We sell kitchen goods to home cooks and want a hand-cranked pasta machine that rolls dough into sheets and cuts the sheets into noodles.
It will be a mid-priced product: cost matters, but it must look and feel solid on the counter.

1. Volume: 50,000 a year.
2. Roll and cut sheets at least 120 mm wide.
3. Sheet thickness from 2.5 mm or more down to 0.5 mm or less, in at least six settings. Changing a setting takes no more than 25 N of pull. A 2 N m twist on the control must not shift a locked setting.
4. Three noodle widths: one of 2 to 3 mm, one of 3.5 to 5 mm and one of 7 to 10 mm. The cook changes between rolling and any cut without tools.
5. Stiff dough takes about 3 N m at the driven shaft, with peaks of 4 N m. The hand should never need more than 40 N, and there must be 25 mm of room for knuckles between the handle and the counter.
6. It must stay put on a smooth, clean counter, also far from any edge, and resist an upward pull of 200 N. Fixing and releasing it takes one hand and at most 50 N, and leaves no marks.
7. Mass no more than 3 kg. With anything removable taken off, it fits a cupboard space 240 mm wide, 320 mm deep and 240 mm high.
8. The dough needs support on its way in. That support carries 20 N anywhere and lifts off by hand.
9. From above, a 12 mm test finger must not get into the cutters.
10. Everything that touches dough must suit food contact. The machine lives among flour and moist dough and is brushed clean, never washed.

---

**What the dough and the hand ask for**

The 4 N m peak sets the strength of the drive. Shared between two rollers of 12.5 mm radius it is 2 N m each, or 160 N of drag at the surface. With a friction of about 0.4, that drag means some 400 N pushing the rollers apart, 200 N at each end.

The same peak sets the crank. A 100 mm radius would take 40 N for the dough alone, and the bushes add their drag. Each roller is loaded with some 430 N, the push and the drag together. With a friction of about 0.1 at 5.5 mm radius, that makes 2 × 430 N × 0.1 × 5.5 mm = 0.47 N m. I take 115 mm, which costs 29 N at 3 N m and 39 N at the peak. The grip is 11.6 mm in radius over its ribs, so the side plates are tall enough to hold the drive roller's axis 155 mm above the counter. That leaves 28 mm for knuckles; 20 mm lower, it would be only 8 mm.

**One frame for four pairs of rollers**

A clip-on cutting head would keep the main body small, but it needs its own end plates and coupling, and a place in the drawer. Gearing all the cutters to one shaft would make the cook turn three idle pairs. I put everything between one pair of side plates and move the crank instead: the drive roller and the rear cutter of each pair have the same socket. The three cutter pairs lie in a row, 37 mm apart, sloping 5 degrees down to the front, with the sheeting rollers behind them at the foot of the tray. Stacked above one another, the lower pairs could not be fed from above.

The plates are 1 mm DC01, drawn 6 mm deep for stiffness and chromed. Four shouldered tie rods hold them 130 mm apart. Bent stainless guards, 0.5 mm thick, cover the head and leave feeding slots of 8 to 11 mm. The rear guard runs on until its edge is 8 to 9 mm above the front smooth roller, depending on the setting. If it ended 9 mm sooner, it would leave up to 15 mm, and a finger could reach the last cutter from there. Its rear tabs sit close to that edge, to hold it down. ABS covers hide the gears and nuts.

**Moving one roller without skewing it**

Sliding bearing blocks would need two screws turned exactly alike. I let the front roller spin on an eccentric spindle, so that one turn moves both ends together. The pivots are 26.5 mm from the drive roller's axis and the offset is 1.35 mm. At 72 degrees either way the centres are 25.22 and 27.79 mm apart, so with 25 mm rollers the gap runs from 0.22 to 2.79 mm. Bearing play adds about 0.1 mm under load. Seven settings, 24 degrees apart, give steps of about 0.3 mm at the fine end and 0.55 mm in the middle.

A knob on the spindle's flats drops one of seven holes over a fixed pin. It is pulled out 3 mm against a spring of about 1.7 N/mm, which gives 13 N at rest and 18 N when pulled.

The gears must follow this movement. Module 1 teeth engage only 2 mm deep, less than the 2.57 mm by which the centres move. I use ten long teeth of module 2.625, with 32.3 mm tips: they still overlap 4.5 mm at the widest gap, and are thinned so that they don't jam at the finest.

Solid 25 mm rollers would weigh 0.49 kg each. A tube with a 22.6 mm bore weighs 0.09 kg before its end plugs, and bends only about 0.01 mm under 400 N. The drive roller runs in oil-filled bronze bushes, and the other one on bronze plugs. On the right, a 1.5 mm steel brace holds both the spindle's pivot and the drive roller's stub, so that the gap there doesn't depend on play at the tie rods.

**Cutting, and getting the noodles out**

Each cutter is 17.6 mm across with grooves down to 10 mm. At 16 mm centres the lands enter the opposite grooves by 1.6 mm with 0.05 mm on each side, and shear the sheet into strips of 2.3, 4.3 or 8.9 mm. Between land and groove floor there is 2.2 mm for the strip, so the thickest sheets must be rolled thinner first.

The strips stick in the grooves, so sprung combs lift them out; plain scrapers do the same for the smooth rollers. A comb of 0.3 mm strip held only at its ends would bow more than 10 mm under 1 N, so each blade is spot welded to a 0.9 mm angle. The eight angles add 0.10 kg. The widest noodles fall on the counter just in front of the base, the others on the base.

**Holding on to the counter**

A clamp needs an edge, which the brief rules out, and weight alone would take 20 kg. That leaves suction. The worst moment comes when the hand is 30 degrees above the rear of its circle and pulls 39 N upward and forward. About the far side of the sealing ring, 67 mm in radius, its arm is 347 mm. This is 13.5 N m, or 202 N at the pad's middle, less the machine's weight. So 200 N is a sensible demand. Over a 134 mm circle it needs 14 kPa of vacuum.

The pad is natural rubber, 140 mm across, moulded onto a die-cast aluminium lifter. Half a turn of the lever raises its middle by 4.9 mm, while the base presses its rim down. The cam stops 10 degrees past top centre, so the pad's own pull keeps it locked. I size these parts for 450 N. With the full pull at the cam's full 2.5 mm offset and friction of 0.15, the lever needs 450 N × 4.0 mm = 1.8 N m, or 42 N at the middle of its paddle; the real peak is lower, since the two don't coincide.

**Making it 50,000 times a year**

This volume pays for tools. The plates are drawn and then pierced, so that the holes stay true. Guards and blade carriers come from progressive dies, with tapered tabs that find their slots. Covers, base, tray and grip are moulded in ABS with draft and even walls. Gears and cam are sintered, which wants one outline along the axis. Cutters and the drive roller's plugs are turned from 303 bar, the other roller's plugs from phosphor bronze, and the sockets are rotary broached. Knob and lever are zinc castings, chromed. Screws, nuts, washers, spacers and standoffs are bought.

Assembly starts with the left plate, its bushes and the tie rods. The meshed cutters with their combs, the rollers, scrapers and guards stand in it, and the right plate closes over rods, journals and tabs in that order. Gears, brace, covers and knob follow. Then come the base, the spring and the pad with its cam. The lever's pointed shaft picks up the hidden cam, and a cross screw keeps it in. Tray and crank go on last.

**Check against the brief**

- Width: met; the rollers are 126 mm long, and the 14 strips of the wide cutter span 125 mm. At 8.5 mm a strip, the full ones would span only 119 mm. The full strips of the medium cutter span 120 mm, and the fine cutter fills its 125 mm with an edge strip of 2.7 mm at each end.
- Thickness: met, 0.3 to 2.9 mm in seven settings.
- Setting pull: met, 18 N.
- Locking against 2 N m: to be tested. The pin sees 154 N and about 190 MPa, but its riveted seat is unproven.
- Noodle widths: met, at 2.3, 4.3 and 8.9 mm; only a sheet wider than 120 mm leaves strips of up to 2.3 mm at the medium cutter's ends. Changing without tools: met. Only the fit of its tip keeps the crank in.
- Hand force: met at 3 N m (29 N). At the peak it is (4 + 0.47) / 0.115 = 39 N by calculation, which rests on the assumed friction of the bushes and leaves only 0.13 N m for gears and scrapers: the drag of all three has to be measured, and may not pass 0.6 N m. Knuckle room: met, 155 − 115 − 11.6 = 28 mm.
- Hold of 200 N: to be tested; so are the lever force and marks on the counter. Much more than 80 N on the lever would probably dent its plastic stops.
- Mass: met by calculation, at about 2.87 kg, still to be weighed. This is why the plates stand only 130 mm apart. With 20 mm more between them, the six cutters, at a mean section of 1.6 cm², would gain 6 × 1.6 × 2 × 7.9 = 152 g, the two roller tubes 28 g, the tie rods and spindle 36 g, and the blades, guards and tray about 44 g: 3.13 kg in all.
- Cupboard space: met, 210 × 273 × 231 mm with the crank out.
- Tray: lifts off, met. Its strength is to be tested: 20 N at the upper end puts about 22 N on each of five hooks if they share it evenly, and more on the nearest one if it sits at a corner.
- Test finger: to be tested. The feeding slots (11 mm at most) and the 9 mm at most between the rear guard and the front roller stop it unless the guards spread. Whether dough feeds easily past the rear guard's edge has to be tried. The cutters are open from below.
- Food contact and brushing: to be tested, above all the bronze roller ends and the fine grooves. The oil in the drive roller's bushes must be food-grade, as their flanges face the dough.
- Cost: not costed; pieces, tools and assembly have to be priced before release.

Two more compromises remain. The gears have a contact ratio of only about 1 at the widest gap and less than 1 at the finest, estimates to be tested, so the cook may feel the teeth. This stays open: if the rollers jerk at the fine settings, each gear must become two thinner ones, set half a tooth apart. The cutters are unhardened, which suits dough and nothing harder.

design.py (build123d, millimetres) builds the pieces and their assembly, and ends with product, the parts list, where each made piece names the folder of its shop programs. Its other words: bodies: what moves as one, the first standing still; joins: how the copies of a body hold; joints: a tree, each at 0 in the pose drawn; stops: copies that meet at the end of a range; loops: pins that close a linkage; couples: gears, screws, belts and cables; followers: pushed along until they touch; springs: their two ends; order: each copy with the way it comes from, and how far; show: about six seconds of the product at work; along: threaded on before the wire is fixed; pushed: stays until it is moved on; bends: pressed aside as the other moves; in_place: wound, tied or threaded where it sits; yearly: how many are made in a year; spec: the ratings, loads, sizes and flows of such a product. Part 1 of 2:

FILE: design.py
"""Hand-crank pasta machine: two sheeting rollers, three cutter pairs, feed tray and suction base."""
from math import acos, atan2, cos, degrees, pi, radians, sin, tan

from build123d import *


# Frame. Places on a side plate are (y, z); a third number is a corner's radius.
HALF, DECK = 65, 25
PLATE_T, RIM, RIM_R = 1, 6, 2
PLATE_OUT = HALF + PLATE_T
SIDE = [(-63, DECK, 4), (-63, 49, 9), (2, 53, 31), (2, 121, 24), (-60, 139, 110), (-142, 142, 22), (-142, 189, 23),
        (-75, 196.5, 450), (25, 194, 160), (77.5, 178, 34), (65.5, DECK, 4)]
FOOT_W, FOOT_Y, FOOT_R = 14, (-59, 61), 4
FOOT_SCREW_X, FOOT_SCREW_Y, CLINCH_HOLE, WAVE_T = 71.8, (-40, 40), 5.4, 0.5
COVER_FACE, COVER_WALL, COVER_R, COVER_GAP, COVER_START = 78.5, 1.8, 6, 0.4, 68.5
COVER_SCREWS = [(-85.5, 176.5), (-4, 51.5)]
STANDOFF_D, STANDOFF_L, COVER_BOSS = 4.2, 12, (6.6, 8)
COVER_FEET, COVER_FOOT = [(-108, 184), (-55, 146), (40, 180), (55, 40), (-35, 38)], (6, 1.1)
BRACE_RODS, PLAIN_RODS = [(-6, 177), (62, 140.5)], [(-129.5, 162), (50, 110)]
TIE_RODS = BRACE_RODS + PLAIN_RODS
ROD_D, ROD_THREAD, ROD_END, ROD_HOLE = 6.5, 5, 76, 5.2
THREAD_PITCH, RUN_OUT = 0.8, 1.3  # M5
NUT_H, WASHER_T, SPACER_L, BRACE_T = 4.7, 1, 6, 1.5
BRACE_IN = PLATE_OUT + SPACER_L
BRACE_OUT = BRACE_IN + BRACE_T
BRACE = [(-15, 177, 5), (-5, 186, 5), (27, 165, 20), (54, 163, 10), (69.5, 141, 5), (63, 132.5, 5), (40, 145, 20), (12, 146, 10)]

# Journals, bushes and crank sockets
BUSH_BORE, BUSH_FLANGE, BUSH_L, END_PLAY, EDGE = 11, 1.5, 2.8, 0.3, 0.4
PRESS, LIGHT_PRESS = 0.05, 0.02  # knurled seats take the light one
BUSH = dict(d=13, flange_d=15, press=2 * PRESS)  # acetal, for the cutters
ROLLER_BUSH = dict(d=14, flange_d=17, press=0.06)  # oil-filled bronze, for the drive roller; pressed in on a pin that sizes its bore
JOURNAL_D, ROLLER_JOURNAL_D, SEAT_D = 10.75, 10.95, 8
BODY = HALF - BUSH_FLANGE - END_PLAY
GEAR_X, GEAR_W, SLIP = PLATE_OUT + 0.4, 5.2, 0.06
STUB_END, SOCKET_END = GEAR_X + GEAR_W, 75.5
MOUTH_D, MOUTH_L, SOCKET_HEX, SOCKET_DEPTH, PILOT_D, PILOT_DEPTH = 7.1, 5, 6.05, 12.5, 6.2, 16
CENTRE_D, SOCKET_CENTRE_D = 4, 8  # lathe centres; the larger also leads the crank in

# Cutters
HEAD_AT, HEAD_SLOPE, PAIR_PITCH = (-69.5, 167), 5, 37
CUTS = {"Wide": 8.9, "Medium": 4.3, "Fine": 2.3}
CUTTER_D, CUTTER_ROOT, CUT_HALF, COLLAR_D, SIDE_PLAY = 17.6, 10, 62.5, 13, 0.05
CUTTER_GEAR = dict(module=1, teeth=16, tip=18, root=13.4, thin=0.06, relief=(0.6, 0.65))
CUTTER_CENTRES = CUTTER_GEAR["module"] * CUTTER_GEAR["teeth"]
COMB_W, COMB_LEAN, COMB_PRELOAD, TOOTH_L, TOOTH_PLAY = 14.2, 20, 0.6, 8.2, 0.4

# Sheeting rollers: seven settings from 0.3 to 2.9 mm with the play taken up, drawn at the middle one
SPINDLE_AT, ROLLER_CENTRES = (18, 155), 26.5
DRIVE_AT = (SPINDLE_AT[0] + ROLLER_CENTRES, SPINDLE_AT[1])
ROLLER_D, TUBE_BORE, PLUG_D, PLUG_L = 25, 22.6, 23, 8
SPINDLE_D, PLUG_BORE, THRUST_D, SLEEVE_D = 10.94, 11, 21, 14
THROW, PIVOT_D, PIVOT_HOLE, PIVOT_END, FLATS = 1.35, 7.93, 8, 70, 6.4
# Long, thinned teeth with relieved roots: they clear each other at the finest gap, and keep a contact ratio of 1 at the widest
ROLLER_GEAR = dict(module=2.625, teeth=10, tip=32.3, root=17.7, thin=0.39, relief=(2.8, 2.06))
DRIVE_SEAT, DRIVEN_SEAT = (ROLLER_JOURNAL_D, 8.6), (SLEEVE_D, 5)  # diameter and across flats; the sleeve's flats leave two dogs
KEYWAY_D, KEYWAY_R = 14.4, 0.3  # over the driven gear's keyways, and in their corners
SCRAPER_W, SCRAPER_SLOPE, SCRAPER_PRELOAD = 23, 40, 0.7

# Thickness knob
KNOB_NECK, KNOB_D, KNOB_STEP, KNOB_L, KNOB_WALL, KNOB_GAP = 36, 43, (12.5, 16.5), 26.5, 1.6, 0.5
CAP_D, CAP_T, CAP_PROUD, CAP_R, PANEL_D, PANEL_H = 40.6, 0.35, 2.5, 2, 33, 0.3
TICK_W, TICK_DEPTH, TICK_END, POINTER_L = 0.6, 0.3, 10, 2.5  # the settings are read at the front
CAP_SEAT, CAP_GRIP, PRONG_L, PRONG_W = 8, 0.15, 7.2, 6
CAP_H = CAP_SEAT + CAP_PROUD
KNOB_FACE, TRACK, KNOB_FLOOR, HUB_D, HUB_L, PULL, CAST_PLAY = 1.3, 3.3, 5.3, 11.6, 13.5, 3, 0.2
SETTINGS, SETTING_STEP, INDEX_R, INDEX_ANGLE, PIN_D = 7, 24, 13, 135, 3
PIN_PROUD, PIN_COLLAR, PIN_HOLE, PIN_SINK, INDEX_HOLE = 5.6, (5.5, 1), 3.1, 4.3, 3.3
SWING = SETTING_STEP * (SETTINGS - 1) / 2
INDEX_AT = (SPINDLE_AT[0] + INDEX_R * cos(radians(INDEX_ANGLE)), SPINDLE_AT[1] + INDEX_R * sin(radians(INDEX_ANGLE)))
SHOULDER = BRACE_OUT + HUB_L + PULL
SPINDLE_END, SPINDLE_THREAD, SEAT_WASHER_T = SHOULDER + 9.5, 5, 2
KNOB_SPRING = dict(wire=1.1, outer=14.6, active_coils=3.5, free_length=19, fitted_length=HUB_L + PULL - KNOB_FLOOR)

# Crank, which is moved between the drive roller's socket and those of the three rear cutters, and feeds the same way in all; its lengths run from the tip
CRANK_D, CRANK_R, CRANK_BEND, CRANK_BEND_R, CRANK_ELBOW, CRANK_L, CRANK_LEAN = 7, 115, 74, 16, 51, 169.8, 9
CRANK_HEX, CRANK_HEX_L, CRANK_IN = 5.95, 7.5, 12
GRIP_AT, GRIP_L, GRIP_MOUTH_D, GRIP_D, GRIP_WALL = 103, 67, 17.5, 21, 2
FLUTES, FLUTE_SPAN, FLUTE_W, FLUTE_H, GRIP_TURN = 8, (21, 59), 3.4, 1.1, 10
GRIP_RECESS, GRIP_WEB, GRIP_BORE, GRIP_WASHER_T, PLUG_SEAT = 4.5, 3, 7.3, 0.8, 3
EAR_L, EAR_W, EAR_H = 4, 1.6, 1.2
HEAD_D, HEAD_H, PLUG_RECESS = 9.5, 1.4, 3  # the rod's peened end

# Tray; its sizes run from the knee, along and across the floor
TRAY_AT, TRAY_SLOPE, TRAY_W, TRAY_T = (51, 181), 35, 129, 2.2
TRAY_L, TRAY_FOOT, TRAY_KNEE, KNEE_R, TRAY_EDGE, TRAY_EDGE_T = 84, 19, 6, 30, 5.5, 2.2
LIP_L, LIP_W, LIP_ANGLE, LIP_R = 11, 120, 25, 5
HOOK_AT, HOOK_L, HOOK_W, HOOK_T, HOOK_PLAY = (1, -10.5), 13, 4.5, 1.4, 0.25
HOOK_X, HOOK_STAGGER, HOOK_ROOTS = (-52, -26, 0, 26, 52), 8, (11.5, 32)

# Base and suction
BASE_W, BASE_D, BASE_CORNER, BASE_CORNER_R = 203, 167, (98, 71), 22
BASE_DRAFT, BASE_EDGE_R, BASE_WALL = 6, 4.5, 2.4
DOME_D, DOME_TOP_D, DOME_Z = 59, 39, 36
PAD_D, PAD_T, RING_D, BOSS_Z = 140, 3, 134, 21
RIB_ANGLES, RIB_T, RIB_Z = (36, 57, 79), 1.6, 10.6  # in each quarter, clear of the shaft and the screws
DISC_D, DISC_Z, DISC_T = 60, 1, 2.2
DISC_TOP = DISC_Z + DISC_T
KEYS, KEY_D, KEY_R, BEAD_R, BEAD_T = 16, 5, 25.5, 21.5, 2  # rubber keys through the disc, and the bead over them
SHAFT_Z, SHAFT_D, SHAFT_HOLE, SHAFT_X = 16, 6, 6.2, (-19, 101)
SHAFT_SEAT, SHAFT_FLAT, TIP_D, TIP_HOLE, POINT_L = 5.92, 2.3, 4.5, 4.7, 4  # the flat lies so far from the axis
CAM_D, CAM_W, CAM_THROW, CAM_LEAD, OVER_CENTRE = 14, 7.6, 2.5, 0.5, 10
CAM_DROP = CAM_THROW * cos(radians(OVER_CENTRE))
EYE_L, EYE_BAR, EYE_SIDE, PEG_D, PEG_H = CAM_D + 2 * CAM_THROW + 0.3, 4, 3, 5.6, 1.8
EYE_TOP = SHAFT_Z - CAM_DROP + CAM_D / 2 + EYE_BAR
WELL = (CAM_W + 0.9, EYE_L + 2 * EYE_SIDE + 0.9)
WELL_T, WELL_GAP, WELL_Z = 3, 4, DISC_TOP + 2 * CAM_THROW + 0.3  # two walls on each side of the cam carry the shaft
STOP_X, STOP_Y, STOP_RIB, STOP_HEAD, STOP_SCREW = 90, 6.6, (9, 3.4), (5.5, 3), (3, 8)
ARCH_LEAD = 1  # each arch widens so much toward its mouth
FENCE_X, FENCE_W, FENCE_Z = STOP_X + STOP_HEAD[0] / 2 + 0.3, 17, 7.5
HUB_START, HUB_HOLE, HUB_DEPTH, HUB_TAPER, CROSS_HOLE = 86, 9.2, 16, 0.2, 3.1  # the lever's sleeve
PAD_SPRING = dict(wire=0.6, outer=7.4, active_coils=3, free_length=11, fitted_length=round(DOME_Z - BASE_WALL - EYE_TOP, 2))
LEVER_X, LEVER_HUB, LEVER_T, LEVER_ARM, LEVER_DROOP = 104.6, 8.8, 4, 34, 7.5
STOP_SEAT = LEVER_HUB / 2 - HUB_TAPER * (LEVER_X - STOP_X - STOP_HEAD[0] / 2) / (LEVER_X - HUB_START)  # the screw's head bears on the sleeve
PADDLE_L, PADDLE_W, PADDLE_T, PADDLE_DROOP, PADDLE_RIBS, PADDLE_PITCH = 18, 7.4, 3.5, 28, 8, 1.9

# Bent strips, by their inner face: straight legs with a bend (angle, radius) between each two, and end tabs (leg, from, to)
TAB_L, TAB_LEAD, SLOT_W, SLOT_PLAY = 3, 0.9, 1, 0.1  # the tabs taper beyond the plate, to find their slots
NOSE_GUARD = dict(t=0.5, start=(-19.1, -15), heading=145, legs=[5, 8], bends=[(160, 14.3)], tabs=[(0, 0.5, 4.5), (1, 1.5, 7)])
MIDDLE_GUARD = dict(t=0.5, start=(5, 11), heading=45, legs=[5.5, 5.5, 9.5], bends=[(45, 7), (30, 7)], tabs=[(0, 0.8, 4.8), (2, 2, 8)])
REAR_GUARD = dict(t=0.5, start=(5.5, 11), heading=30, legs=[7, 20, 16], bends=[(37, 5), (28, 7)], tabs=[(0, 1, 6), (2, 8, 14)])  # keeps fingers out above the front roller
BACK_GUARD = dict(t=1.2, start=HOOK_AT, heading=-90, legs=[17, 13], bends=[(35, 10)], tabs=[(0, 4, 11), (1, 8, 12)])
CARRIER = dict(t=0.9, start=(0, 0), heading=0, legs=[5.5, 5.5], bends=[(90, 0.9)], tabs=[(0, 0.5, 4.5), (1, 1, 5)])  # backs a comb or scraper
BLADE_T, BLADE_BEVEL = 0.3, 20  # combs and scrapers

DRAFT = 0.6  # on ribs and in pockets
UP = (Align.CENTER, Align.CENTER, Align.MIN)
FLIP = Rot(Z=180)


def across(x, at=(0, 0), turn=0):
    """The place of a piece whose own z runs across the machine."""
    return Plane.YZ.location * Pos(*at, x) * Rot(Z=turn)


HEAD = Pos(0, *HEAD_AT) * Rot(X=HEAD_SLOPE)
PAIRS = {name: HEAD * Pos(Y=(i - 1) * PAIR_PITCH) for i, name in enumerate(CUTS)}
CUTTERS_AT = {name: [tuple((pair * Pos(Y=way * CUTTER_CENTRES / 2)).position)[1:] for way in (-1, 1)] for name, pair in PAIRS.items()}
BUSHED = [at for pair in CUTTERS_AT.values() for at in pair]
IDLE_AT = (SPINDLE_AT[0], SPINDLE_AT[1] + THROW)
COMB_SEAT = Pos(Y=-CUTTER_CENTRES / 2) * Rot(X=-90 - COMB_LEAN) * Pos(Z=CUTTER_ROOT / 2 - COMB_PRELOAD)
COMBS = {name: [pair * COMB_SEAT, pair * FLIP * COMB_SEAT] for name, pair in PAIRS.items()}
SCRAPER_SEAT = Pos(Z=SCRAPER_PRELOAD - ROLLER_D / 2) * Rot(X=180 + SCRAPER_SLOPE)
SCRAPERS = [Pos(0, *IDLE_AT) * SCRAPER_SEAT, Pos(0, *DRIVE_AT) * FLIP * SCRAPER_SEAT]
BLADES = [(place, COMB_W) for pair in COMBS.values() for place in pair] + [(place, SCRAPER_W) for place in SCRAPERS]
CARRIERS = [place * Pos(0, width - CARRIER["legs"][0], -CARRIER["t"]) for place, width in BLADES]
TRAY = Pos(0, *TRAY_AT) * Rot(X=TRAY_SLOPE)
STRIPS = [(NOSE_GUARD, [PAIRS["Wide"]]), (MIDDLE_GUARD, [PAIRS["Wide"], PAIRS["Medium"]]), (REAR_GUARD, [PAIRS["Fine"]]),
          (BACK_GUARD, [TRAY]), (CARRIER, CARRIERS)]


def rounded(corners):
    """A face from corners (u, v) or (u, v, radius)."""
    with BuildSketch() as face:
        Polygon(*[corner[:2] for corner in corners], align=None)
        for u, v, *radius in corners:
            if any(radius):
                fillet(face.vertices().sort_by_distance((u, v, 0))[0], *radius)
    return face.sketch if face.face().normal_at().Z > 0 else Sketch([-face.face()])


def turned(profile):
    """A solid of revolution about z, from corners (radius, z) or (radius, z, rounding)."""
    return revolve(Plane.XZ * rounded(profile), Axis.Z, mode=Mode.PRIVATE)


def drill_hole(d, depth):
    """The room that a drill leaves, from z = 0 upward."""
    return turned([(0, 0), (d / 2, 0), (d / 2, depth), (0, depth + 0.3 * d)])


def leg_places(strip):
    """Where each leg of a strip begins: y runs along it, z through its thickness."""
    places = [Pos(0, *strip["start"]) * Rot(X=strip["heading"])]
    for leg, (angle, radius) in zip(strip["legs"], strip["bends"]):
        places.append(places[-1] * Pos(0, leg, -radius) * Rot(X=-angle) * Pos(Z=radius))
    return places


def tab_slots():
    """Middle (y, z), direction, length and width of each slot; the tabs bear on the slots' outer sides and ends."""
    for strip, places in STRIPS:
        width = max(SLOT_W, strip["t"] + 2 * SLOT_PLAY)
        for place in places:
            for leg, start, end in strip["tabs"]:
                a, b = ((place * leg_places(strip)[leg] * Pos(0, y, strip["t"] + (SLOT_PLAY / 2 - width) / 2)).position for y in (start, end))
                yield ((a.Y + b.Y) / 2, (a.Z + b.Z) / 2), degrees(atan2(b.Z - a.Z, b.Y - a.Y)), end - start + SLOT_PLAY, width


def plate_seats(side):
    """The reamed holes that set the roller gap."""
    return [(DRIVE_AT, ROLLER_BUSH["d"]), *[(SPINDLE_AT, PIVOT_HOLE)] * (side < 0)]


def plate_holes(side):
    return [*[(SPINDLE_AT, SLEEVE_D + 2 * THROW + 0.6)] * (side > 0), *[(at, BUSH["d"]) for at in BUSHED],
            *[(at, ROD_HOLE) for at in TIE_RODS], *[(at, STANDOFF_D) for at in COVER_SCREWS]]


def plate_form(inset, depth):
    """The drawn pan's outside, or with an inset its inside."""
    with BuildPart() as form:
        with BuildSketch(Plane.XY.offset(inset)):
            add(rounded(SIDE))
            if inset:
                offset(amount=-inset)
        extrude(amount=depth - inset)
        fillet(form.faces().sort_by(Axis.Z)[0].edges(), RIM_R + PLATE_T - inset)
    return form.part


def make_plate(side):
    with BuildPart() as plate:
        add(plate_form(0, RIM))
        add(plate_form(PLATE_T, RIM), mode=Mode.SUBTRACT)
        with BuildSketch(Plane.XZ.offset(-DECK)):
            add(rounded([(FOOT_Y[0], RIM), (FOOT_Y[1], RIM), (FOOT_Y[1], FOOT_W, FOOT_R), (FOOT_Y[0], FOOT_W, FOOT_R)]))
        extrude(amount=-PLATE_T)
        with BuildSketch(Plane.XZ.offset(-DECK)):
            with Locations(*[(y, FOOT_SCREW_X - HALF) for y in FOOT_SCREW_Y]):
                Circle(CLINCH_HOLE / 2)
        extrude(amount=-PLATE_T, mode=Mode.SUBTRACT)
        with BuildSketch():
            for at, d in plate_seats(side) + plate_holes(side):
                with Locations(at):
                    Circle(d / 2)
            for at, angle, length, width in tab_slots():
                with Locations(at):
                    Rectangle(length, width, rotation=angle)
        extrude(amount=PLATE_T, mode=Mode.SUBTRACT)
    return plate.part if side > 0 else mirror(plate.part, Plane.YZ)


def cover_form(inset):
    """The cover's outside or inside, running on past its open lower edge."""
    with BuildPart() as form:
        with BuildSketch():
            add(rounded([(SIDE[0][0] + 2.5, 0, 0), *SIDE[1:-1], (SIDE[-1][0] - 4, 0, 0)]))
            offset(amount=-PLATE_T - COVER_GAP - inset, kind=Kind.INTERSECTION)
        extrude(amount=COVER_FACE - COVER_START - inset, taper=1)
        fillet(form.faces().sort_by(Axis.Z)[-1].edges().filter_by(lambda edge: edge.center().Y > 10), COVER_R - inset)
    return form.part


def make_cover(side):
    """Its bosses and feet stand on the plate, and the screws tighten on the standoffs, which pass through it."""
    face, floor, (tube, root) = COVER_FACE - COVER_START, PLATE_OUT - COVER_START, COVER_BOSS
    with BuildPart() as cover:
        add(cover_form(0))
        add(cover_form(COVER_WALL), mode=Mode.SUBTRACT)
        split(bisect_by=Plane((0, DECK + PLATE_T + 0.8, 0), z_dir=(0, 1, -0.02)))
        with Locations(*COVER_SCREWS):
            add(turned([(0, floor), (tube / 2, floor), (tube / 2 + 0.1, face - 4), (root / 2, face - 3), (root / 2 + 0.1, face - 1), (0, face - 1)]))
        with BuildSketch(Plane.XY.offset(floor)):
            with Locations(*COVER_FEET):
                Rectangle(*COVER_FOOT)
        extrude(amount=face - floor - 1, taper=-DRAFT)
        with Locations(*[(*at, face) for at in COVER_SCREWS]):
            Hole(3.05, COVER_FACE - HALF - STANDOFF_L)
        with Locations(*[(*at, floor) for at in COVER_SCREWS]):
            Cone(STANDOFF_D / 2 + 0.2, STANDOFF_D / 2 + 0.1, STANDOFF_L - PLATE_T, align=UP, mode=Mode.SUBTRACT)
        if side > 0:
            with Locations((*SPINDLE_AT, face)):
                Hole(KNOB_NECK / 2 + KNOB_GAP)
            fillet(cover.edges(Select.LAST).filter_by(GeomType.CIRCLE).sort_by(Axis.Z)[-1], 1.2)
            with Locations((SPINDLE_AT[0] - KNOB_NECK / 2 - KNOB_GAP, SPINDLE_AT[1], face)):
                Box(2 * POINTER_L, TICK_W, 2 * TICK_DEPTH, mode=Mode.SUBTRACT)
        else:
            with Locations(*[(*at, face) for at in [DRIVE_AT, *[rear for front, rear in CUTTERS_AT.values()]]]):
                Hole(BUSH_BORE / 2)  # crank holes
    return cover.part if side > 0 else mirror(cover.part, Plane.YZ)


ROD_TIP = [(ROD_THREAD / 2 - 0.6, ROD_END), (ROD_THREAD / 2, ROD_END - 0.6), (ROD_THREAD / 2, HALF), (ROD_D / 2, HALF)]


def make_tie_rod():
    with BuildPart() as rod:
        add(turned([(0, -ROD_END), *leftward(ROD_TIP), *reversed(ROD_TIP), (0, ROD_END)]))
    return rod.part


BRACE_SEATS = [(SPINDLE_AT, PIVOT_HOLE), (DRIVE_AT, PIVOT_HOLE)]
BRACE_HOLES = [*BRACE_SEATS, (INDEX_AT, PIN_HOLE), *[(at, ROD_HOLE) for at in BRACE_RODS]]


def make_brace():
    """It holds both the spindle's pivot and the drive roller's stub, so the gap at this end doesn't hang on the rods' play"""
    with BuildPart() as brace:
        with BuildSketch():
            add(rounded(BRACE))
            for at, d in BRACE_HOLES:
                with Locations(at):
                    Circle(d / 2, mode=Mode.SUBTRACT)
        extrude(amount=BRACE_T)
        with Locations(INDEX_AT):
            Cone(PIN_SINK / 2, PIN_HOLE / 2, (PIN_SINK - PIN_HOLE) / 2, align=UP, mode=Mode.SUBTRACT)
    return brace.part


PIN_TOP = BRACE_T + PIN_PROUD
PIN_NOSE = [(PIN_COLLAR[0] / 2, BRACE_T), (PIN_COLLAR[0] / 2, BRACE_T + PIN_COLLAR[1]), (PIN_D / 2, BRACE_T + PIN_COLLAR[1]),
            (PIN_D / 2, PIN_TOP - 0.3), (PIN_D / 2 - 0.3, PIN_TOP), (0, PIN_TOP)]


def make_index_pin():
    """Its collar stands on the brace, and its tail is riveted flush into the countersink"""
    with BuildPart() as pin:
        add(turned([(0, 0), (PIN_SINK / 2, 0), (PIN_HOLE / 2, (PIN_SINK - PIN_HOLE) / 2), (PIN_HOLE / 2, BRACE_T), *PIN_NOSE]))
    return pin.part

def make_bush(d, flange_d, press):
    with BuildPart() as bush:
        Cylinder(flange_d / 2, BUSH_FLANGE, align=UP)
        Cylinder((d + press) / 2, BUSH_L, align=UP)
        Hole(BUSH_BORE / 2)
    return bush.part


def tab_outline(start, end):
    """A pair of tabs, from tip to tip."""
    half = [(PLATE_OUT, start), (HALF + TAB_L, start + TAB_LEAD), (HALF + TAB_L, end - TAB_LEAD), (PLATE_OUT, end)]
    return half + [(-x, y) for x, y in reversed(half)]


def make_strip(strip):
    """A guard or carrier: one bent section from plate to plate, with tabs on its ends."""
    t, places = strip["t"], leg_places(strip)
    with BuildPart() as piece:
        for place, leg in zip(places, strip["legs"]):
            with Locations(place):
                Box(2 * HALF, leg, t, align=(Align.CENTER, Align.MIN, Align.MIN))
        for place, (angle, radius) in zip(places[1:], strip["bends"]):
            with BuildSketch(Plane(place * Rot(X=90))):
                Rectangle(2 * HALF, t, align=(Align.CENTER, Align.MIN))
            revolve(axis=Axis.X.located(place * Pos(Z=-radius)), revolution_arc=angle)
        for leg, start, end in strip["tabs"]:
            with BuildSketch(Plane(places[leg])):
                Polygon(*tab_outline(start, end), align=None)
            extrude(amount=t)
    return piece.part

def make_blade(width):
    """A scraper, or a comb's blank: flat spring strip with a chisel edge."""
    with BuildPart() as blade:
        with BuildSketch(Plane.YZ):
            Polygon((0, 0), (width, 0), (width, BLADE_T), (BLADE_T / tan(radians(BLADE_BEVEL)), BLADE_T), align=None)
        extrude(amount=BODY, both=True)
    return blade.part


def grooves(cut, front):
    """From and to of each groove; the rear cutter has its grooves opposite the front one's lands."""
    count = int((CUT_HALF - 2) / cut)
    edges = [-CUT_HALF, *[k * cut for k in range(-count, count + 1)], CUT_HALF]
    return [(a - SIDE_PLAY / 2, b + SIDE_PLAY / 2) for k, (a, b) in enumerate(zip(edges, edges[1:]), -count - 1) if k % 2 != front]


def comb_teeth(cut):
    return [(a + TOOTH_PLAY, b - TOOTH_PLAY) for a, b in grooves(cut, True)]


def make_comb(cut):
    with BuildPart() as comb:
        add(make_blade(COMB_W))
        with BuildSketch():
            Rectangle(2 * HALF, TOOTH_L, align=(Align.CENTER, Align.MIN))
            for a, b in comb_teeth(cut):
                with Locations((a, 0)):
                    Rectangle(b - a, TOOTH_L, align=Align.MIN, mode=Mode.SUBTRACT)
        extrude(amount=BLADE_T, mode=Mode.SUBTRACT)
    return comb.part


def journal(end, d=JOURNAL_D):
    """A plain journal, from its end to the roller's shoulder."""
    return [(d / 2 - EDGE, end), (d / 2, end - EDGE), (d / 2, BODY)]


def centre(d, end):
    return [(0, end - d / 2 / tan(radians(30))), (d / 2, end)]


def leftward(profile):
    return [(r, -z) for r, z in profile]


GEAR_END = [((SEAT_D + LIGHT_PRESS) / 2 - EDGE, STUB_END), ((SEAT_D + LIGHT_PRESS) / 2, STUB_END - EDGE), ((SEAT_D + LIGHT_PRESS) / 2, GEAR_X),
            (JOURNAL_D / 2, GEAR_X), (JOURNAL_D / 2, BODY)]  # the seat is knurled


def socket():
    """The room for the crank's tip: a round mouth that centres and carries it, a short broached hexagon, and room for the chips."""
    with BuildPart() as room:
        add(drill_hole(PILOT_D, PILOT_DEPTH))
        add(drill_hole(MOUTH_D, MOUTH_L))
        add(turned([(0, 0), *leftward(centre(SOCKET_CENTRE_D, 0))]))
        with BuildSketch():
            RegularPolygon(SOCKET_HEX / 2, 6, major_radius=False)
        extrude(amount=SOCKET_DEPTH)
    return Pos(Z=-SOCKET_END) * room.part


COLLAR = [(COLLAR_D / 2, BODY), (COLLAR_D / 2, CUT_HALF), (CUTTER_D / 2, CUT_HALF)]


def make_cutter(cut, front):
    left = STUB_END if front else SOCKET_END
    with BuildPart() as cutter:
        add(turned([*leftward(centre(CENTRE_D, left) + journal(left) + COLLAR),
                    *reversed(centre(CENTRE_D, STUB_END) + GEAR_END + COLLAR)]))
        with BuildSketch(Plane.XZ):
            for a, b in grooves(cut, front):
                with Locations((CUTTER_ROOT / 2, a)):
                    Rectangle(CUTTER_D / 2, b - a, align=Align.MIN)
        revolve(axis=Axis.Z, mode=Mode.SUBTRACT)
        if not front:
            add(socket(), mode=Mode.SUBTRACT)
    return cutter.part


def make_gear(bore, module, teeth, tip, root, thin, relief=None):
    """A 20 degree involute spur gear. thin comes off each tooth; relief is the oval that rounds each root; bore is (diameter, across flats)."""
    base = module * teeth / 2 * cos(radians(20))
    involute = lambda r: tan(acos(base / r)) - acos(base / r)
    half = lambda r: (pi * module / 2 - thin) / (module * teeth) + involute(module * teeth / 2) - involute(r)
    flank = [(r * cos(half(r)), r * sin(half(r))) for r in (base + (tip / 2 - base) * (k / 7) ** 2 for k in range(8))]
    foot = (root / 2 - 1, (root / 2 - 1) * tan(half(base)))
    with BuildSketch() as tooth:
        with BuildLine():
            Line(foot, flank[0])
            Spline(*flank)
            mirror(about=Plane.XZ)
            RadiusArc(flank[-1], (flank[-1][0], -flank[-1][1]), tip / 2)
            Line(foot, (foot[0], -foot[1]))
        make_face()
    with BuildPart() as gear:
        Cylinder(root / 2 + (relief[0] if relief else 0), GEAR_W, align=UP)
        with PolarLocations(0, teeth):
            add(extrude(tooth.sketch, GEAR_W, dir=(0, 0, 1), mode=Mode.PRIVATE))
        with BuildSketch():
            Circle(bore[0] / 2)
            Rectangle(bore[1], tip, mode=Mode.INTERSECT)
            if relief:
                with PolarLocations(root / 2 + relief[0], teeth, 180 / teeth):
                    Ellipse(*relief)
        extrude(amount=GEAR_W, mode=Mode.SUBTRACT)
    return gear.part


def make_cutter_gear():
    return make_gear((SEAT_D, 2 * SEAT_D), **CUTTER_GEAR)


def make_drive_gear():
    """It slips onto two flats, between their shoulder and the brace."""
    return make_gear([size + SLIP for size in DRIVE_SEAT], **ROLLER_GEAR)


def make_driven_gear():
    """It runs on the spindle, between the sleeve's shoulder and the brace, and turns the sleeve by its two dogs."""
    with BuildPart() as gear:
        add(make_gear((KEYWAY_D, DRIVEN_SEAT[1] + SLIP), **ROLLER_GEAR))
        fillet(gear.edges().filter_by(Axis.Z).sort_by_distance((0, 0, 0))[:4], KEYWAY_R)
        Hole((PLUG_BORE + SLIP) / 2)
    return gear.part


def make_roller_tube():
    with BuildPart() as tube:
        Cylinder(ROLLER_D / 2, 2 * BODY)
        Hole(TUBE_BORE / 2)
        with Locations((0, 0, BODY - PLUG_L / 2), (0, 0, PLUG_L / 2 - BODY)):
            Cylinder(PLUG_D / 2, PLUG_L, mode=Mode.SUBTRACT)
    return tube.part


PLUG_RIM = [((PLUG_D + LIGHT_PRESS) / 2, BODY), ((PLUG_D + LIGHT_PRESS) / 2, BODY - PLUG_L + 0.8), (PLUG_D / 2 - 0.1, BODY - PLUG_L)]  # knurled
THRUST = [(THRUST_D / 2, HALF - END_PLAY), (THRUST_D / 2, BODY)]  # runs against the plate, and on the right shuts its hole to the dough
STUB = [(PIVOT_D / 2 - EDGE, BRACE_OUT + 1), (PIVOT_D / 2, BRACE_OUT + 1 - EDGE), (PIVOT_D / 2, STUB_END)]  # runs in the brace
PLUGS = {  # outside, from the outer end to the inner; bore; gear seat
    "Socket plug": (journal(SOCKET_END, ROLLER_JOURNAL_D) + PLUG_RIM, 0, None),
    "Gear plug": (STUB + journal(STUB_END, ROLLER_JOURNAL_D) + PLUG_RIM, 0, DRIVE_SEAT),
    "Bearing plug": (THRUST + PLUG_RIM, PLUG_BORE, None),
    "Sleeve plug": ([*journal(STUB_END, SLEEVE_D)[:2], (SLEEVE_D / 2, HALF - END_PLAY), *THRUST, *PLUG_RIM], PLUG_BORE, DRIVEN_SEAT),
}


def make_plug(name):
    outside, bore, seat = PLUGS[name]
    with BuildPart() as plug:
        add(turned([(bore / 2, outside[0][1]), *outside, (bore / 2, outside[-1][1])]))
        if seat:
            with Locations(*[(way * sum(seat) / 2, 0, GEAR_X) for way in (-1, 1)]):
                Box(seat[0], seat[0], GEAR_W, align=UP, mode=Mode.SUBTRACT)
        if name == "Socket plug":
            add(mirror(socket(), Plane.XY, mode=Mode.PRIVATE), mode=Mode.SUBTRACT)
    return plug.part


SPINDLE_LEFT = [(PIVOT_D / 2 - EDGE, PIVOT_END), (PIVOT_D / 2, PIVOT_END - EDGE), (PIVOT_D / 2, HALF - END_PLAY)]
SPINDLE_RIGHT = [(SPINDLE_THREAD / 2 - 0.6, SPINDLE_END), (SPINDLE_THREAD / 2, SPINDLE_END - 0.6), (SPINDLE_THREAD / 2, SHOULDER),
                 (PIVOT_D / 2, SHOULDER), (PIVOT_D / 2, BRACE_IN)]


def make_spindle():
    with BuildPart() as spindle:
        add(turned([(0, -PIVOT_END), *leftward(SPINDLE_LEFT), *reversed(SPINDLE_RIGHT), (0, SPINDLE_END)]))
        with Locations((0, THROW, -SPINDLE_LEFT[-1][1])):
            Cylinder(SPINDLE_D / 2, SPINDLE_LEFT[-1][1] + BRACE_IN, align=UP)
        with Locations(*[(way * (FLATS + PIVOT_D) / 2, 0, BRACE_OUT) for way in (-1, 1)]):
            Box(PIVOT_D, PIVOT_D, SHOULDER - BRACE_OUT, align=UP, mode=Mode.SUBTRACT)
    return spindle.part


def make_knob():
    neck, rim, wall, (low, high) = KNOB_NECK / 2, KNOB_D / 2, KNOB_WALL, KNOB_STEP
    seat = KNOB_L - CAP_SEAT
    with BuildPart() as knob:
        add(turned([(0, 0), (HUB_D / 2, 0), (HUB_D / 2 + 0.2, KNOB_FACE, 0.4), (neck - 0.3, KNOB_FACE, 0.5), (neck, low, 2), (rim - 0.3, high, 4), (rim, KNOB_L),
                    (CAP_D / 2 + 0.25, KNOB_L), (CAP_D / 2 + 0.1, seat + 2), (CAP_D / 2 - CAP_GRIP, seat + 1), (CAP_D / 2 - CAP_GRIP, seat),
                    (rim - wall - 0.5, seat), (rim - wall - 0.6, high + 0.7, 2.5), (neck - wall, low + 0.7, 3),
                    (neck - wall - 0.3, KNOB_FLOOR, 0.8), (HUB_D / 2, KNOB_FLOOR, 0.4), (HUB_D / 2 - 0.3, HUB_L), (0, HUB_L)]))
        with BuildSketch():
            Circle((PIVOT_D + CAST_PLAY) / 2)
            Rectangle(FLATS + CAST_PLAY, 2 * PIVOT_D, mode=Mode.INTERSECT)
        extrude(amount=HUB_L, taper=-DRAFT, mode=Mode.SUBTRACT)
        with BuildSketch():  # the index pin runs in this track while the knob is pulled; its ends are the stops
            SlotArc(CenterArc((0, 0), INDEX_R, INDEX_ANGLE - SWING, 2 * SWING, mode=Mode.PRIVATE), INDEX_HOLE)
        extrude(amount=TRACK, mode=Mode.SUBTRACT)
        with PolarLocations(INDEX_R, SETTINGS, INDEX_ANGLE - SWING, 2 * SWING, endpoint=True):
            Cylinder(INDEX_HOLE / 2, KNOB_FLOOR, align=UP, mode=Mode.SUBTRACT)
        with PolarLocations(neck, SETTINGS, 180 - SWING, 2 * SWING, endpoint=True):
            Box(2 * TICK_DEPTH, TICK_W, TICK_END, align=UP, mode=Mode.SUBTRACT)
    return knob.part


def cap_form(inset, skirt=CAP_H):
    r, panel, top = CAP_D / 2 - inset, PANEL_D / 2 - inset / 8, CAP_H - inset
    return turned([(0, CAP_H - skirt), (r, CAP_H - skirt), (r, top - PANEL_H, CAP_R - inset), (panel + 4 * PANEL_H, top - PANEL_H), (panel, top), (0, top)])


def make_knob_cap():
    with BuildPart() as cap:
        add(cap_form(0))
        add(cap_form(CAP_T), mode=Mode.SUBTRACT)
        with BuildSketch():  # four prongs stay, whose tips the knob's seat springs inward
            with GridLocations(CAP_D / 2 + PRONG_W, CAP_D / 2 + PRONG_W, 2, 2):
                Rectangle(CAP_D / 2, CAP_D / 2)
        extrude(amount=PRONG_L, mode=Mode.SUBTRACT)
    return cap.part


def make_crank(length=CRANK_L, peened=True):
    """The tip lies at the origin, and the rod runs toward -x."""
    with BuildPart() as crank:
        with BuildLine(Plane.XZ):
            FilletPolyline((0, 0), (-CRANK_ELBOW, 0), (-CRANK_ELBOW - CRANK_R / tan(radians(CRANK_BEND)), CRANK_R), (-length, CRANK_R), radius=CRANK_BEND_R)
        with BuildSketch(Plane.YZ):
            Circle(CRANK_D / 2)
        sweep()
        chamfer(crank.faces().filter_by(GeomType.PLANE).edges(), EDGE)
        with BuildSketch(Plane.YZ):
            Circle(CRANK_D)
            RegularPolygon(CRANK_HEX / 2, 6, major_radius=False, mode=Mode.SUBTRACT)
        extrude(amount=-CRANK_HEX_L, mode=Mode.SUBTRACT)
        if peened:  # the grip spins between two pinched ears and the head
            with Locations((EAR_L / 2 + GRIP_WASHER_T + 0.2 - GRIP_AT - GRIP_RECESS, 0, CRANK_R)):
                Box(EAR_L, CRANK_D + 2 * EAR_H, EAR_W)
            add(Pos(HEAD_H - length, 0, CRANK_R) * Rot(Y=-90) * turned([(0, 0), (HEAD_D / 2, 0), (HEAD_D / 2, HEAD_H, 1), (0, HEAD_H)]))
    return crank.part


def grip_r(z):
    return (GRIP_MOUTH_D + (GRIP_D - GRIP_MOUTH_D) * min(z / FLUTE_SPAN[1], 1)) / 2


GRIP_PLUG_D = GRIP_D - 2 * GRIP_WALL + 0.4


def make_grip():
    web, (first, last) = GRIP_RECESS + GRIP_WEB, FLUTE_SPAN
    with BuildPart() as grip:
        add(turned([(grip_r(0) - 1.6, 0), (grip_r(0), 0, 0.5), (grip_r(last), last), (grip_r(last) - 0.15, GRIP_L, 1.2), (GRIP_PLUG_D / 2, GRIP_L),
                    (GRIP_PLUG_D / 2, GRIP_L - PLUG_SEAT), (GRIP_PLUG_D / 2 - 0.5, GRIP_L - PLUG_SEAT), (grip_r(web) - GRIP_WALL, web),
                    (GRIP_BORE / 2, web), (GRIP_BORE / 2, GRIP_RECESS), (grip_r(0) - 1.7, GRIP_RECESS)]))
        with BuildPart(mode=Mode.PRIVATE) as rib:
            for z, width in ((first, FLUTE_W - 0.7), (last, FLUTE_W)):
                with BuildSketch(Plane.XY.offset(z)):
                    with Locations((grip_r(z), 0)):
                        RectangleRounded(2 * FLUTE_H, width, 0.6)
            loft()
        with PolarLocations(0, FLUTES):
            add(rib.part)
    return grip.part


def make_grip_plug():
    """The grip's outer bearing, shut in between its seat and the rod's head"""
    rim, bore, floor = GRIP_PLUG_D / 2 + PRESS, GRIP_BORE / 2, PLUG_RECESS + GRIP_WALL
    with BuildPart() as plug:
        add(turned([(rim - 1.6, 0), (rim, 0), (rim, PLUG_SEAT), (rim - 0.7, PLUG_SEAT), (rim - 0.8, floor), (bore, floor), (bore, PLUG_RECESS), (rim - 1.7, PLUG_RECESS, 0.5)]))
    return plug.part


def tray_line(depth=0):
    """Foot, knee, top and lip of the tray's floor, so far under its face."""
    knee, lip = radians(TRAY_KNEE), radians(LIP_ANGLE)
    return [(depth * sin(knee) - TRAY_FOOT * cos(knee), -TRAY_FOOT * sin(knee) - depth * cos(knee), 0),
            (depth * tan(knee / 2), -depth, KNEE_R - depth), (TRAY_L - depth * tan(lip / 2), -depth, LIP_R - depth),
            (TRAY_L + LIP_L * cos(lip) - depth * sin(lip), -LIP_L * sin(lip) - depth * cos(lip), 0)]


def under_tray():
    """All that lies below the tray's floor."""
    under, far = tray_line(TRAY_T), 2 * TRAY_L
    with BuildPart() as room:
        with BuildSketch(Plane.YZ):
            add(rounded([(-far, under[0][1]), *under, (far, under[-1][1]), (far, -far), (-far, -far)]))
        extrude(amount=TRAY_W, both=True)
    return room.part


def tray_hook():
    """Two gussets astride the back guard, and a shoulder on its edge"""
    (y, z), root = HOOK_AT, 0.2 - TRAY_T
    with BuildPart() as hook:
        for way, face, width in zip((-1, 1), (y, y + BACK_GUARD["t"]), HOOK_ROOTS):
            for level, play, size in ((z - HOOK_L, HOOK_PLAY, (HOOK_T, HOOK_W)), (root, 0.05, (HOOK_T + 0.4, width))):
                with BuildSketch(Plane.XY.offset(level)):
                    with Locations((way * HOOK_STAGGER / 2, face + way * (play + size[1] / 2))):
                        Rectangle(*size)
            loft()
        with BuildSketch(Plane.XY.offset(z)):
            with Locations((HOOK_STAGGER / 2, y)):
                Rectangle(HOOK_T, HOOK_W)
        extrude(amount=root - z, taper=-DRAFT)
    return hook.part


def make_tray():
    under = tray_line(TRAY_T)
    foot, end, tip, side, lip = under[0][0], TRAY_L - TRAY_T, under[-1][0], TRAY_W / 2 - 1, LIP_W / 2
    with BuildPart() as edges:
        with BuildSketch(Plane.XY.offset(under[0][1])):
            with Locations(*[(way * (TRAY_W - TRAY_EDGE_T) / 2, foot) for way in (-1, 1)]):
                Rectangle(TRAY_EDGE_T, end - foot, align=(Align.CENTER, Align.MIN))
        extrude(amount=TRAY_EDGE - under[0][1], taper=1.5)
        fillet(edges.edges().filter_by(Axis.X).group_by(Axis.Z)[-1], 2.5)
        add(under_tray(), mode=Mode.SUBTRACT)
    with BuildPart() as tray:
        with BuildSketch(Plane.YZ):
            add(rounded(tray_line() + under[::-1]))
        extrude(amount=side, both=True)
        with BuildSketch():
            half = [(side, foot), (side, end), (lip, end, 0.5), (lip, tip, LIP_R)]
            add(rounded(half + [(-x, *rest) for x, *rest in reversed(half)]))
        extrude(amount=TRAY_L, both=True, mode=Mode.INTERSECT)
        add(edges.part)
        with Locations(*[(x, 0) for x in HOOK_X]):
            add(tray_hook())
    return tray.part


def base_form(inset):
    """The base's outside, or with an inset its inside."""
    x, y = (size - inset for size in BASE_CORNER)
    with BuildPart() as form:
        with BuildSketch(Plane.XY.offset(PAD_T)) as plan:
            with BuildLine():
                for way in (-1, 1):
                    ThreePointArc((way * x, -y), (way * (BASE_W / 2 - inset), 0), (way * x, y))
                    ThreePointArc((-x, way * y), (0, way * (BASE_D / 2 - inset)), (x, way * y))
            make_face()
            fillet(plan.vertices(), BASE_CORNER_R - inset)
        extrude(amount=DECK - PAD_T - inset, dir=(0, 0, 1))
        draft(form.faces().filter_by(GeomType.CYLINDER), Plane.XY.offset(PAD_T), BASE_DRAFT)
        (chamfer if inset else fillet)(form.faces().sort_by(Axis.Z)[-1].edges(), 1.2 if inset else BASE_EDGE_R)
        foot, top = DOME_D / 2 - inset / 2, DOME_TOP_D / 2 - inset / 2
        add(turned([(0, DECK - 5), (foot + 5, DECK - 5), (foot + 5, DECK - inset), (foot, DECK - inset, 2 + inset), (top, DOME_Z - inset, 5 - inset), (0, DOME_Z - inset)]))
    return form.part


FOOT_SCREWS = [(way * FOOT_SCREW_X, y) for way in (1, -1) for y in FOOT_SCREW_Y]


def lever_stops():
    """Two arches, in which the stop screw's head ends its half turn, each in a rib from the ring to the side wall"""
    r = STOP_HEAD[0] / 2
    with BuildPart() as stops:
        for x, size in ((STOP_X, STOP_RIB), (RING_D / 2 + BASE_W / 4, (BASE_W / 2, RIB_T))):
            with BuildSketch(Plane.XY.offset(RIB_Z)):
                with Locations((x, STOP_Y), (x, -STOP_Y)):
                    Rectangle(*size)
            extrude(amount=DECK, taper=-DRAFT)
        with BuildSketch(Plane.XZ):
            with Locations((STOP_X, SHAFT_Z)):
                Circle(r)
            Polygon((STOP_X - r - ARCH_LEAD, RIB_Z), (STOP_X + r + ARCH_LEAD, RIB_Z), (STOP_X + r, SHAFT_Z), (STOP_X - r, SHAFT_Z), align=None)
        extrude(amount=FENCE_W, both=True, mode=Mode.SUBTRACT)
    return stops.part

def make_base(drilled=True):
    with BuildPart() as webs:
        with BuildSketch(Plane.XY.offset(RIB_Z)):
            Rectangle(2 * BASE_W, RIB_T)
        rib = extrude(amount=DOME_Z, taper=-DRAFT, mode=Mode.PRIVATE)
        with Locations(*[Rot(Z=way * angle) for angle in RIB_ANGLES for way in (-1, 1)]):
            add(rib)
        inner, outer = RING_D / 2 - 0.9, RING_D / 2 + 0.9  # this ring presses the pad's rim
        add(turned([(inner, PAD_T), (outer, PAD_T), (outer + 0.35, DOME_Z), (inner - 0.35, DOME_Z)]))
        with BuildSketch(Plane.XY.offset(WELL_Z)):  # this well guides the lifter's eye and carries the shaft
            Rectangle(WELL[0] + 4 * WELL_T + 2 * WELL_GAP, WELL[1] + 2 * WELL_T)
        extrude(amount=2 * DOME_Z, taper=-DRAFT)
        for x, width in ((0, WELL[0]), *[(way * (WELL[0] + 2 * WELL_T + WELL_GAP) / 2, WELL_GAP) for way in (-1, 1)]):
            with BuildSketch(Plane.XY.offset(WELL_Z)):
                with Locations((x, 0)):
                    Rectangle(width, WELL[1])
            extrude(amount=2 * DOME_Z, taper=DRAFT, mode=Mode.SUBTRACT)
    with BuildPart() as room:
        add(base_form(BASE_WALL))
        add(webs.part, mode=Mode.SUBTRACT)
        add(lever_stops(), mode=Mode.SUBTRACT)
        with BuildSketch(Plane.XY.offset(FENCE_Z)):  # the stop screw's head runs behind this fence, which keeps the shaft in
            with Locations((FENCE_X + RIB_T / 2, 0)):
                Rectangle(RIB_T, FENCE_W)
        extrude(amount=DECK, taper=-DRAFT, mode=Mode.SUBTRACT)
        with Locations(*[(*at, BOSS_Z) for at in FOOT_SCREWS]):
            Cylinder(5, DECK, align=UP, mode=Mode.SUBTRACT)
        with Locations((0, 0, DOME_Z - BASE_WALL - PEG_H)):
            Cylinder(PEG_D / 2, BASE_WALL + PEG_H, align=UP, mode=Mode.SUBTRACT)
            Cylinder(PEG_D / 2 - 1.2, PEG_H, align=UP)
    with BuildPart() as base:
        add(base_form(0))
        add(room.part, mode=Mode.SUBTRACT)
        with Locations(*[(*at, DECK) for at in FOOT_SCREWS]):
            Hole(2.25)
        if drilled:
            for start, d in ((SHAFT_X[0], TIP_HOLE), (0, SHAFT_HOLE), (HUB_START, HUB_HOLE)):
                with Locations(across(start, (0, SHAFT_Z))):
                    Cylinder(d / 2, BASE_W, align=UP, mode=Mode.SUBTRACT)
    return base.part

def eye_room():
    """The slot in which the cam runs."""
    with BuildPart() as room:
        with BuildSketch(Plane.YZ.offset(-CAM_W / 2 - 0.1)):
            with Locations((0, EYE_TOP - EYE_BAR - CAM_D / 2 - 0.15)):
                RectangleRounded(EYE_L, CAM_D + 0.3, CAM_D / 2 - 1)
        extrude(amount=CAM_W + 0.2, taper=-DRAFT)
    return room.part


def key_holes():
    with BuildPart() as holes:
        with PolarLocations(KEY_R, KEYS, 180 / KEYS):
            with Locations((0, 0, DISC_Z)):
                Cylinder(KEY_D / 2, DISC_T, align=UP)
    return holes.part


def make_lifter():
    """"""
    with BuildPart() as lifter:
        with Locations((0, 0, DISC_Z)):
            Cylinder(DISC_D / 2, DISC_T, align=UP)
        with BuildSketch(Plane.XY.offset(DISC_TOP)):
            Rectangle(CAM_W + 0.2, EYE_L + 2 * EYE_SIDE + 0.2)
        extrude(amount=EYE_TOP - DISC_TOP, taper=DRAFT)
        fillet(lifter.edges().filter_by(Axis.X).group_by(Axis.Z)[-1], CAM_D / 2)
        fillet(lifter.edges().filter_by(GeomType.LINE).filter_by_position(Axis.Z, DISC_TOP - 0.1, DISC_TOP + 0.1), 0.8)
        with Locations((0, 0, EYE_TOP)):
            Cylinder(PEG_D / 2, PEG_H, align=UP)
        add(eye_room(), mode=Mode.SUBTRACT)
        add(key_holes(), mode=Mode.SUBTRACT)
    return lifter.part


def make_pad():
    """Vulcanised onto the primed lifter; keys through the disc tie its sole to its bead"""
    r, top = DISC_D / 2, DISC_TOP + BEAD_T
    with BuildPart() as pad:
        add(turned([(0, 0), (PAD_D / 2, 0), (PAD_D / 2, PAD_T, 1), (r + 7, PAD_T, 2), (r + 2.5, top, 2), (BEAD_R, top, 0.6), (BEAD_R, DISC_TOP), (0, DISC_TOP)]))
        with Locations((0, 0, DISC_Z)):
            Cylinder(DISC_D / 2, DISC_T, align=UP, mode=Mode.SUBTRACT)
        add(key_holes())
    return pad.part


def make_cam():
    """"""
    with BuildPart() as cam:
        with Locations((0, -CAM_THROW)):
            Cylinder(CAM_D / 2, CAM_W)
        with BuildSketch():
            Circle(SHAFT_D / 2)
            with Locations((0, -SHAFT_FLAT - 0.05)):
                Rectangle(SHAFT_D, SHAFT_D, align=(Align.CENTER, Align.MAX), mode=Mode.SUBTRACT)
        extrude(amount=CAM_W, both=True, mode=Mode.SUBTRACT)
        chamfer(cam.faces().sort_by(Axis.Z)[-1].inner_wires()[0].edges(), CAM_LEAD)
    return cam.part


SHAFT_LEFT = [(0.3, SHAFT_X[0]), (TIP_D / 2, SHAFT_X[0] + POINT_L), (TIP_D / 2, -CAM_W / 2), (SHAFT_SEAT / 2, 1 - CAM_W / 2),
              (SHAFT_SEAT / 2, CAM_W / 2), (SHAFT_D / 2, CAM_W / 2)]
SHAFT_RIGHT = [(SHAFT_SEAT / 2 - EDGE, SHAFT_X[1]), (SHAFT_SEAT / 2, SHAFT_X[1] - EDGE), (SHAFT_SEAT / 2, HUB_START - 1), (SHAFT_D / 2, HUB_START - 1)]


def make_shaft():
    """Its point picks up the hidden cam, its round tip centres it, and a twist finds the flat, which sets it past centre at the stop"""
    with BuildPart() as shaft:
        add(turned([(0, SHAFT_X[0]), *SHAFT_LEFT, *reversed(SHAFT_RIGHT), (0, SHAFT_X[1])]))
        with Locations((0, -SHAFT_FLAT, CAM_W / 2)):
            Box(SHAFT_D, SHAFT_D, CAM_W / 2 - SHAFT_X[0], align=(Align.CENTER, Align.MAX, Align.MAX), mode=Mode.SUBTRACT)
        with Locations(Pos(Z=STOP_X) * Rot(Z=OVER_CENTRE) * Rot(Y=90)):
            Cylinder(STOP_SCREW[0] / 2, 2 * SHAFT_D, mode=Mode.SUBTRACT)  # M3
    return shaft.part


def make_lever(drilled=True):
    """The arm runs along -x, and the shaft along z."""
    paddle, start = Pos(X=-LEVER_ARM) * Rot(Z=PADDLE_DROOP - LEVER_DROOP), HUB_START - LEVER_X
    with BuildPart() as lever:
        add(turned([(0, start), (LEVER_HUB / 2 - HUB_TAPER, start), (LEVER_HUB / 2, 0), (LEVER_HUB / 2 - 0.1, LEVER_T / 2 + 0.2, 1.8), (0, LEVER_T / 2 + 0.2)]))
        with BuildSketch():
            add(rounded([(0, -3.5, 0), (0, 3.5, 0), (-LEVER_ARM - 1, PADDLE_T / 2 - 0.1, 0), (-LEVER_ARM - 1, -PADDLE_T / 2, 0)]))
        extrude(amount=LEVER_T / 2, both=True, taper=2)
        with BuildPart(mode=Mode.PRIVATE) as blade:
            with BuildSketch():
                with Locations((1 - PADDLE_L / 2, 0)):
                    RectangleRounded(PADDLE_L + 2, PADDLE_T, 1.2)
            extrude(amount=PADDLE_W / 2, both=True, taper=2)
            with BuildSketch(Plane.XZ):
                add(rounded([(2, -LEVER_T / 2, 0), (2, LEVER_T / 2, 0), (-1.5, PADDLE_W / 2, 2), (-PADDLE_L, PADDLE_W / 2, 2), (-PADDLE_L, -PADDLE_W / 2, 2), (-1.5, -PADDLE_W / 2, 2)]))
            extrude(amount=PADDLE_T, both=True, mode=Mode.INTERSECT)
            with BuildSketch():
                with Locations((-PADDLE_L / 2 - 0.3, PADDLE_T / 2 - 0.15)):
                    with GridLocations(PADDLE_PITCH, 1, PADDLE_RIBS, 1):
                        Circle(0.65)
            extrude(amount=PADDLE_W / 2 - 0.3, both=True, taper=2)
        add(paddle * blade.part)
        if drilled:  # for the shaft and the stop screw
            add(Pos(Z=start) * drill_hole(SHAFT_D, HUB_DEPTH), mode=Mode.SUBTRACT)
            with Locations(Pos(Z=STOP_X - LEVER_X) * Rot(Z=-LEVER_DROOP) * Rot(Y=90)):
                Cylinder(CROSS_HOLE / 2, 2 * LEVER_HUB, mode=Mode.SUBTRACT)
    return lever.part


def ring(outer, bore, length):
    with BuildPart() as piece:
        Cylinder(outer / 2, length, align=UP)
        Hole(bore / 2)
    return piece.part


def make_spring(wire, outer, fitted_length, **_):
    return ring(outer, outer - 2 * wire, fitted_length)


def make_screw(d, length, head_d, head_h):
    """Pan head with a cross recess."""
    with BuildPart() as screw:
        add(turned([(0, -length), (d / 2, -length), (d / 2, 0), (head_d / 2, 0), (head_d / 2, head_h, head_h * 0.6), (0, head_h)]))
        with Locations((0, 0, head_h)):
            for turn in (0, 90):
                Box(d, d / 4, head_h, rotation=(0, 0, turn), mode=Mode.SUBTRACT)
    return screw.part


def make_nut(height):
    """M5"""
    with BuildPart() as nut:
        with BuildSketch():
            RegularPolygon(4, 6, major_radius=False)
            Circle(ROD_THREAD / 2, mode=Mode.SUBTRACT)
        extrude(amount=height)
    return nut.part


def make_lock_nut():
    with BuildPart() as nut:
        add(make_nut(NUT_H))
        add(Pos(Z=NUT_H) * ring(7.5, ROD_THREAD, 1.5))
    return nut.part


def make_clinch_nut():
    with BuildPart() as nut:
        add(turned([(2, -0.9), (CLINCH_HOLE / 2, -0.9), (CLINCH_HOLE / 2, 0), (3.95, 0), (3.95, 2), (2, 2)]))
    return nut.part


def make_stop_screw():
    """Socket cap screw."""
    (d, length), (head_d, head_h) = STOP_SCREW, STOP_HEAD
    with BuildPart() as screw:
        add(turned([(0, -length), (d / 2, -length), (d / 2, 0), (head_d / 2, 0), (head_d / 2, head_h), (0, head_h)]))
        with BuildSketch(Plane.XY.offset(head_h)):
            RegularPolygon(1.25, 6, major_radius=False)
        extrude(amount=-head_h / 2, mode=Mode.SUBTRACT)
    return screw.part


if __name__ == "__main__":
    def outward(side, x, at=(0, 0)):
        return across(side * x, at) * Rot(Y=90 - 90 * side)

    SIDES = (1, -1)
    NUTTED = [(1, at) for at in PLAIN_RODS] + [(-1, at) for at in TIE_RODS]
    rod, nut, thin_nut, washer, spacer = make_tie_rod(), make_nut(NUT_H), make_nut(2.5), ring(10, 5.3, WASHER_T), ring(9, 5.3, SPACER_L)
    bush, roller_bush, carrier = make_bush(**BUSH), make_bush(**ROLLER_BUSH), make_strip(CARRIER)
    standoff, clinch_nut, grip_washer = ring(STANDOFF_D, 3, STANDOFF_L), make_clinch_nut(), ring(12, 7.2, GRIP_WASHER_T)
    cover_screw, base_screw, wave_washer = make_screw(3, 8, 5.6, 2.4), make_screw(4, 8, 8, 3.1), ring(9, 4.3, WAVE_T)
    middle_guard, scraper, tube, cutter_gear = make_strip(MIDDLE_GUARD), make_blade(SCRAPER_W), make_roller_tube(), make_cutter_gear()
    combs = {name: make_comb(cut) for name, cut in CUTS.items()}
    mesh = -degrees(atan2(THROW, ROLLER_CENTRES))
    drive_end, driven_end = across(0, DRIVE_AT, mesh), across(0, IDLE_AT, mesh + 180 / ROLLER_GEAR["teeth"])
    crank = Pos(CRANK_IN - SOCKET_END, *DRIVE_AT) * Rot(X=CRANK_LEAN)
    grip = crank * Pos(-GRIP_AT, 0, CRANK_R) * Rot(Y=-90)
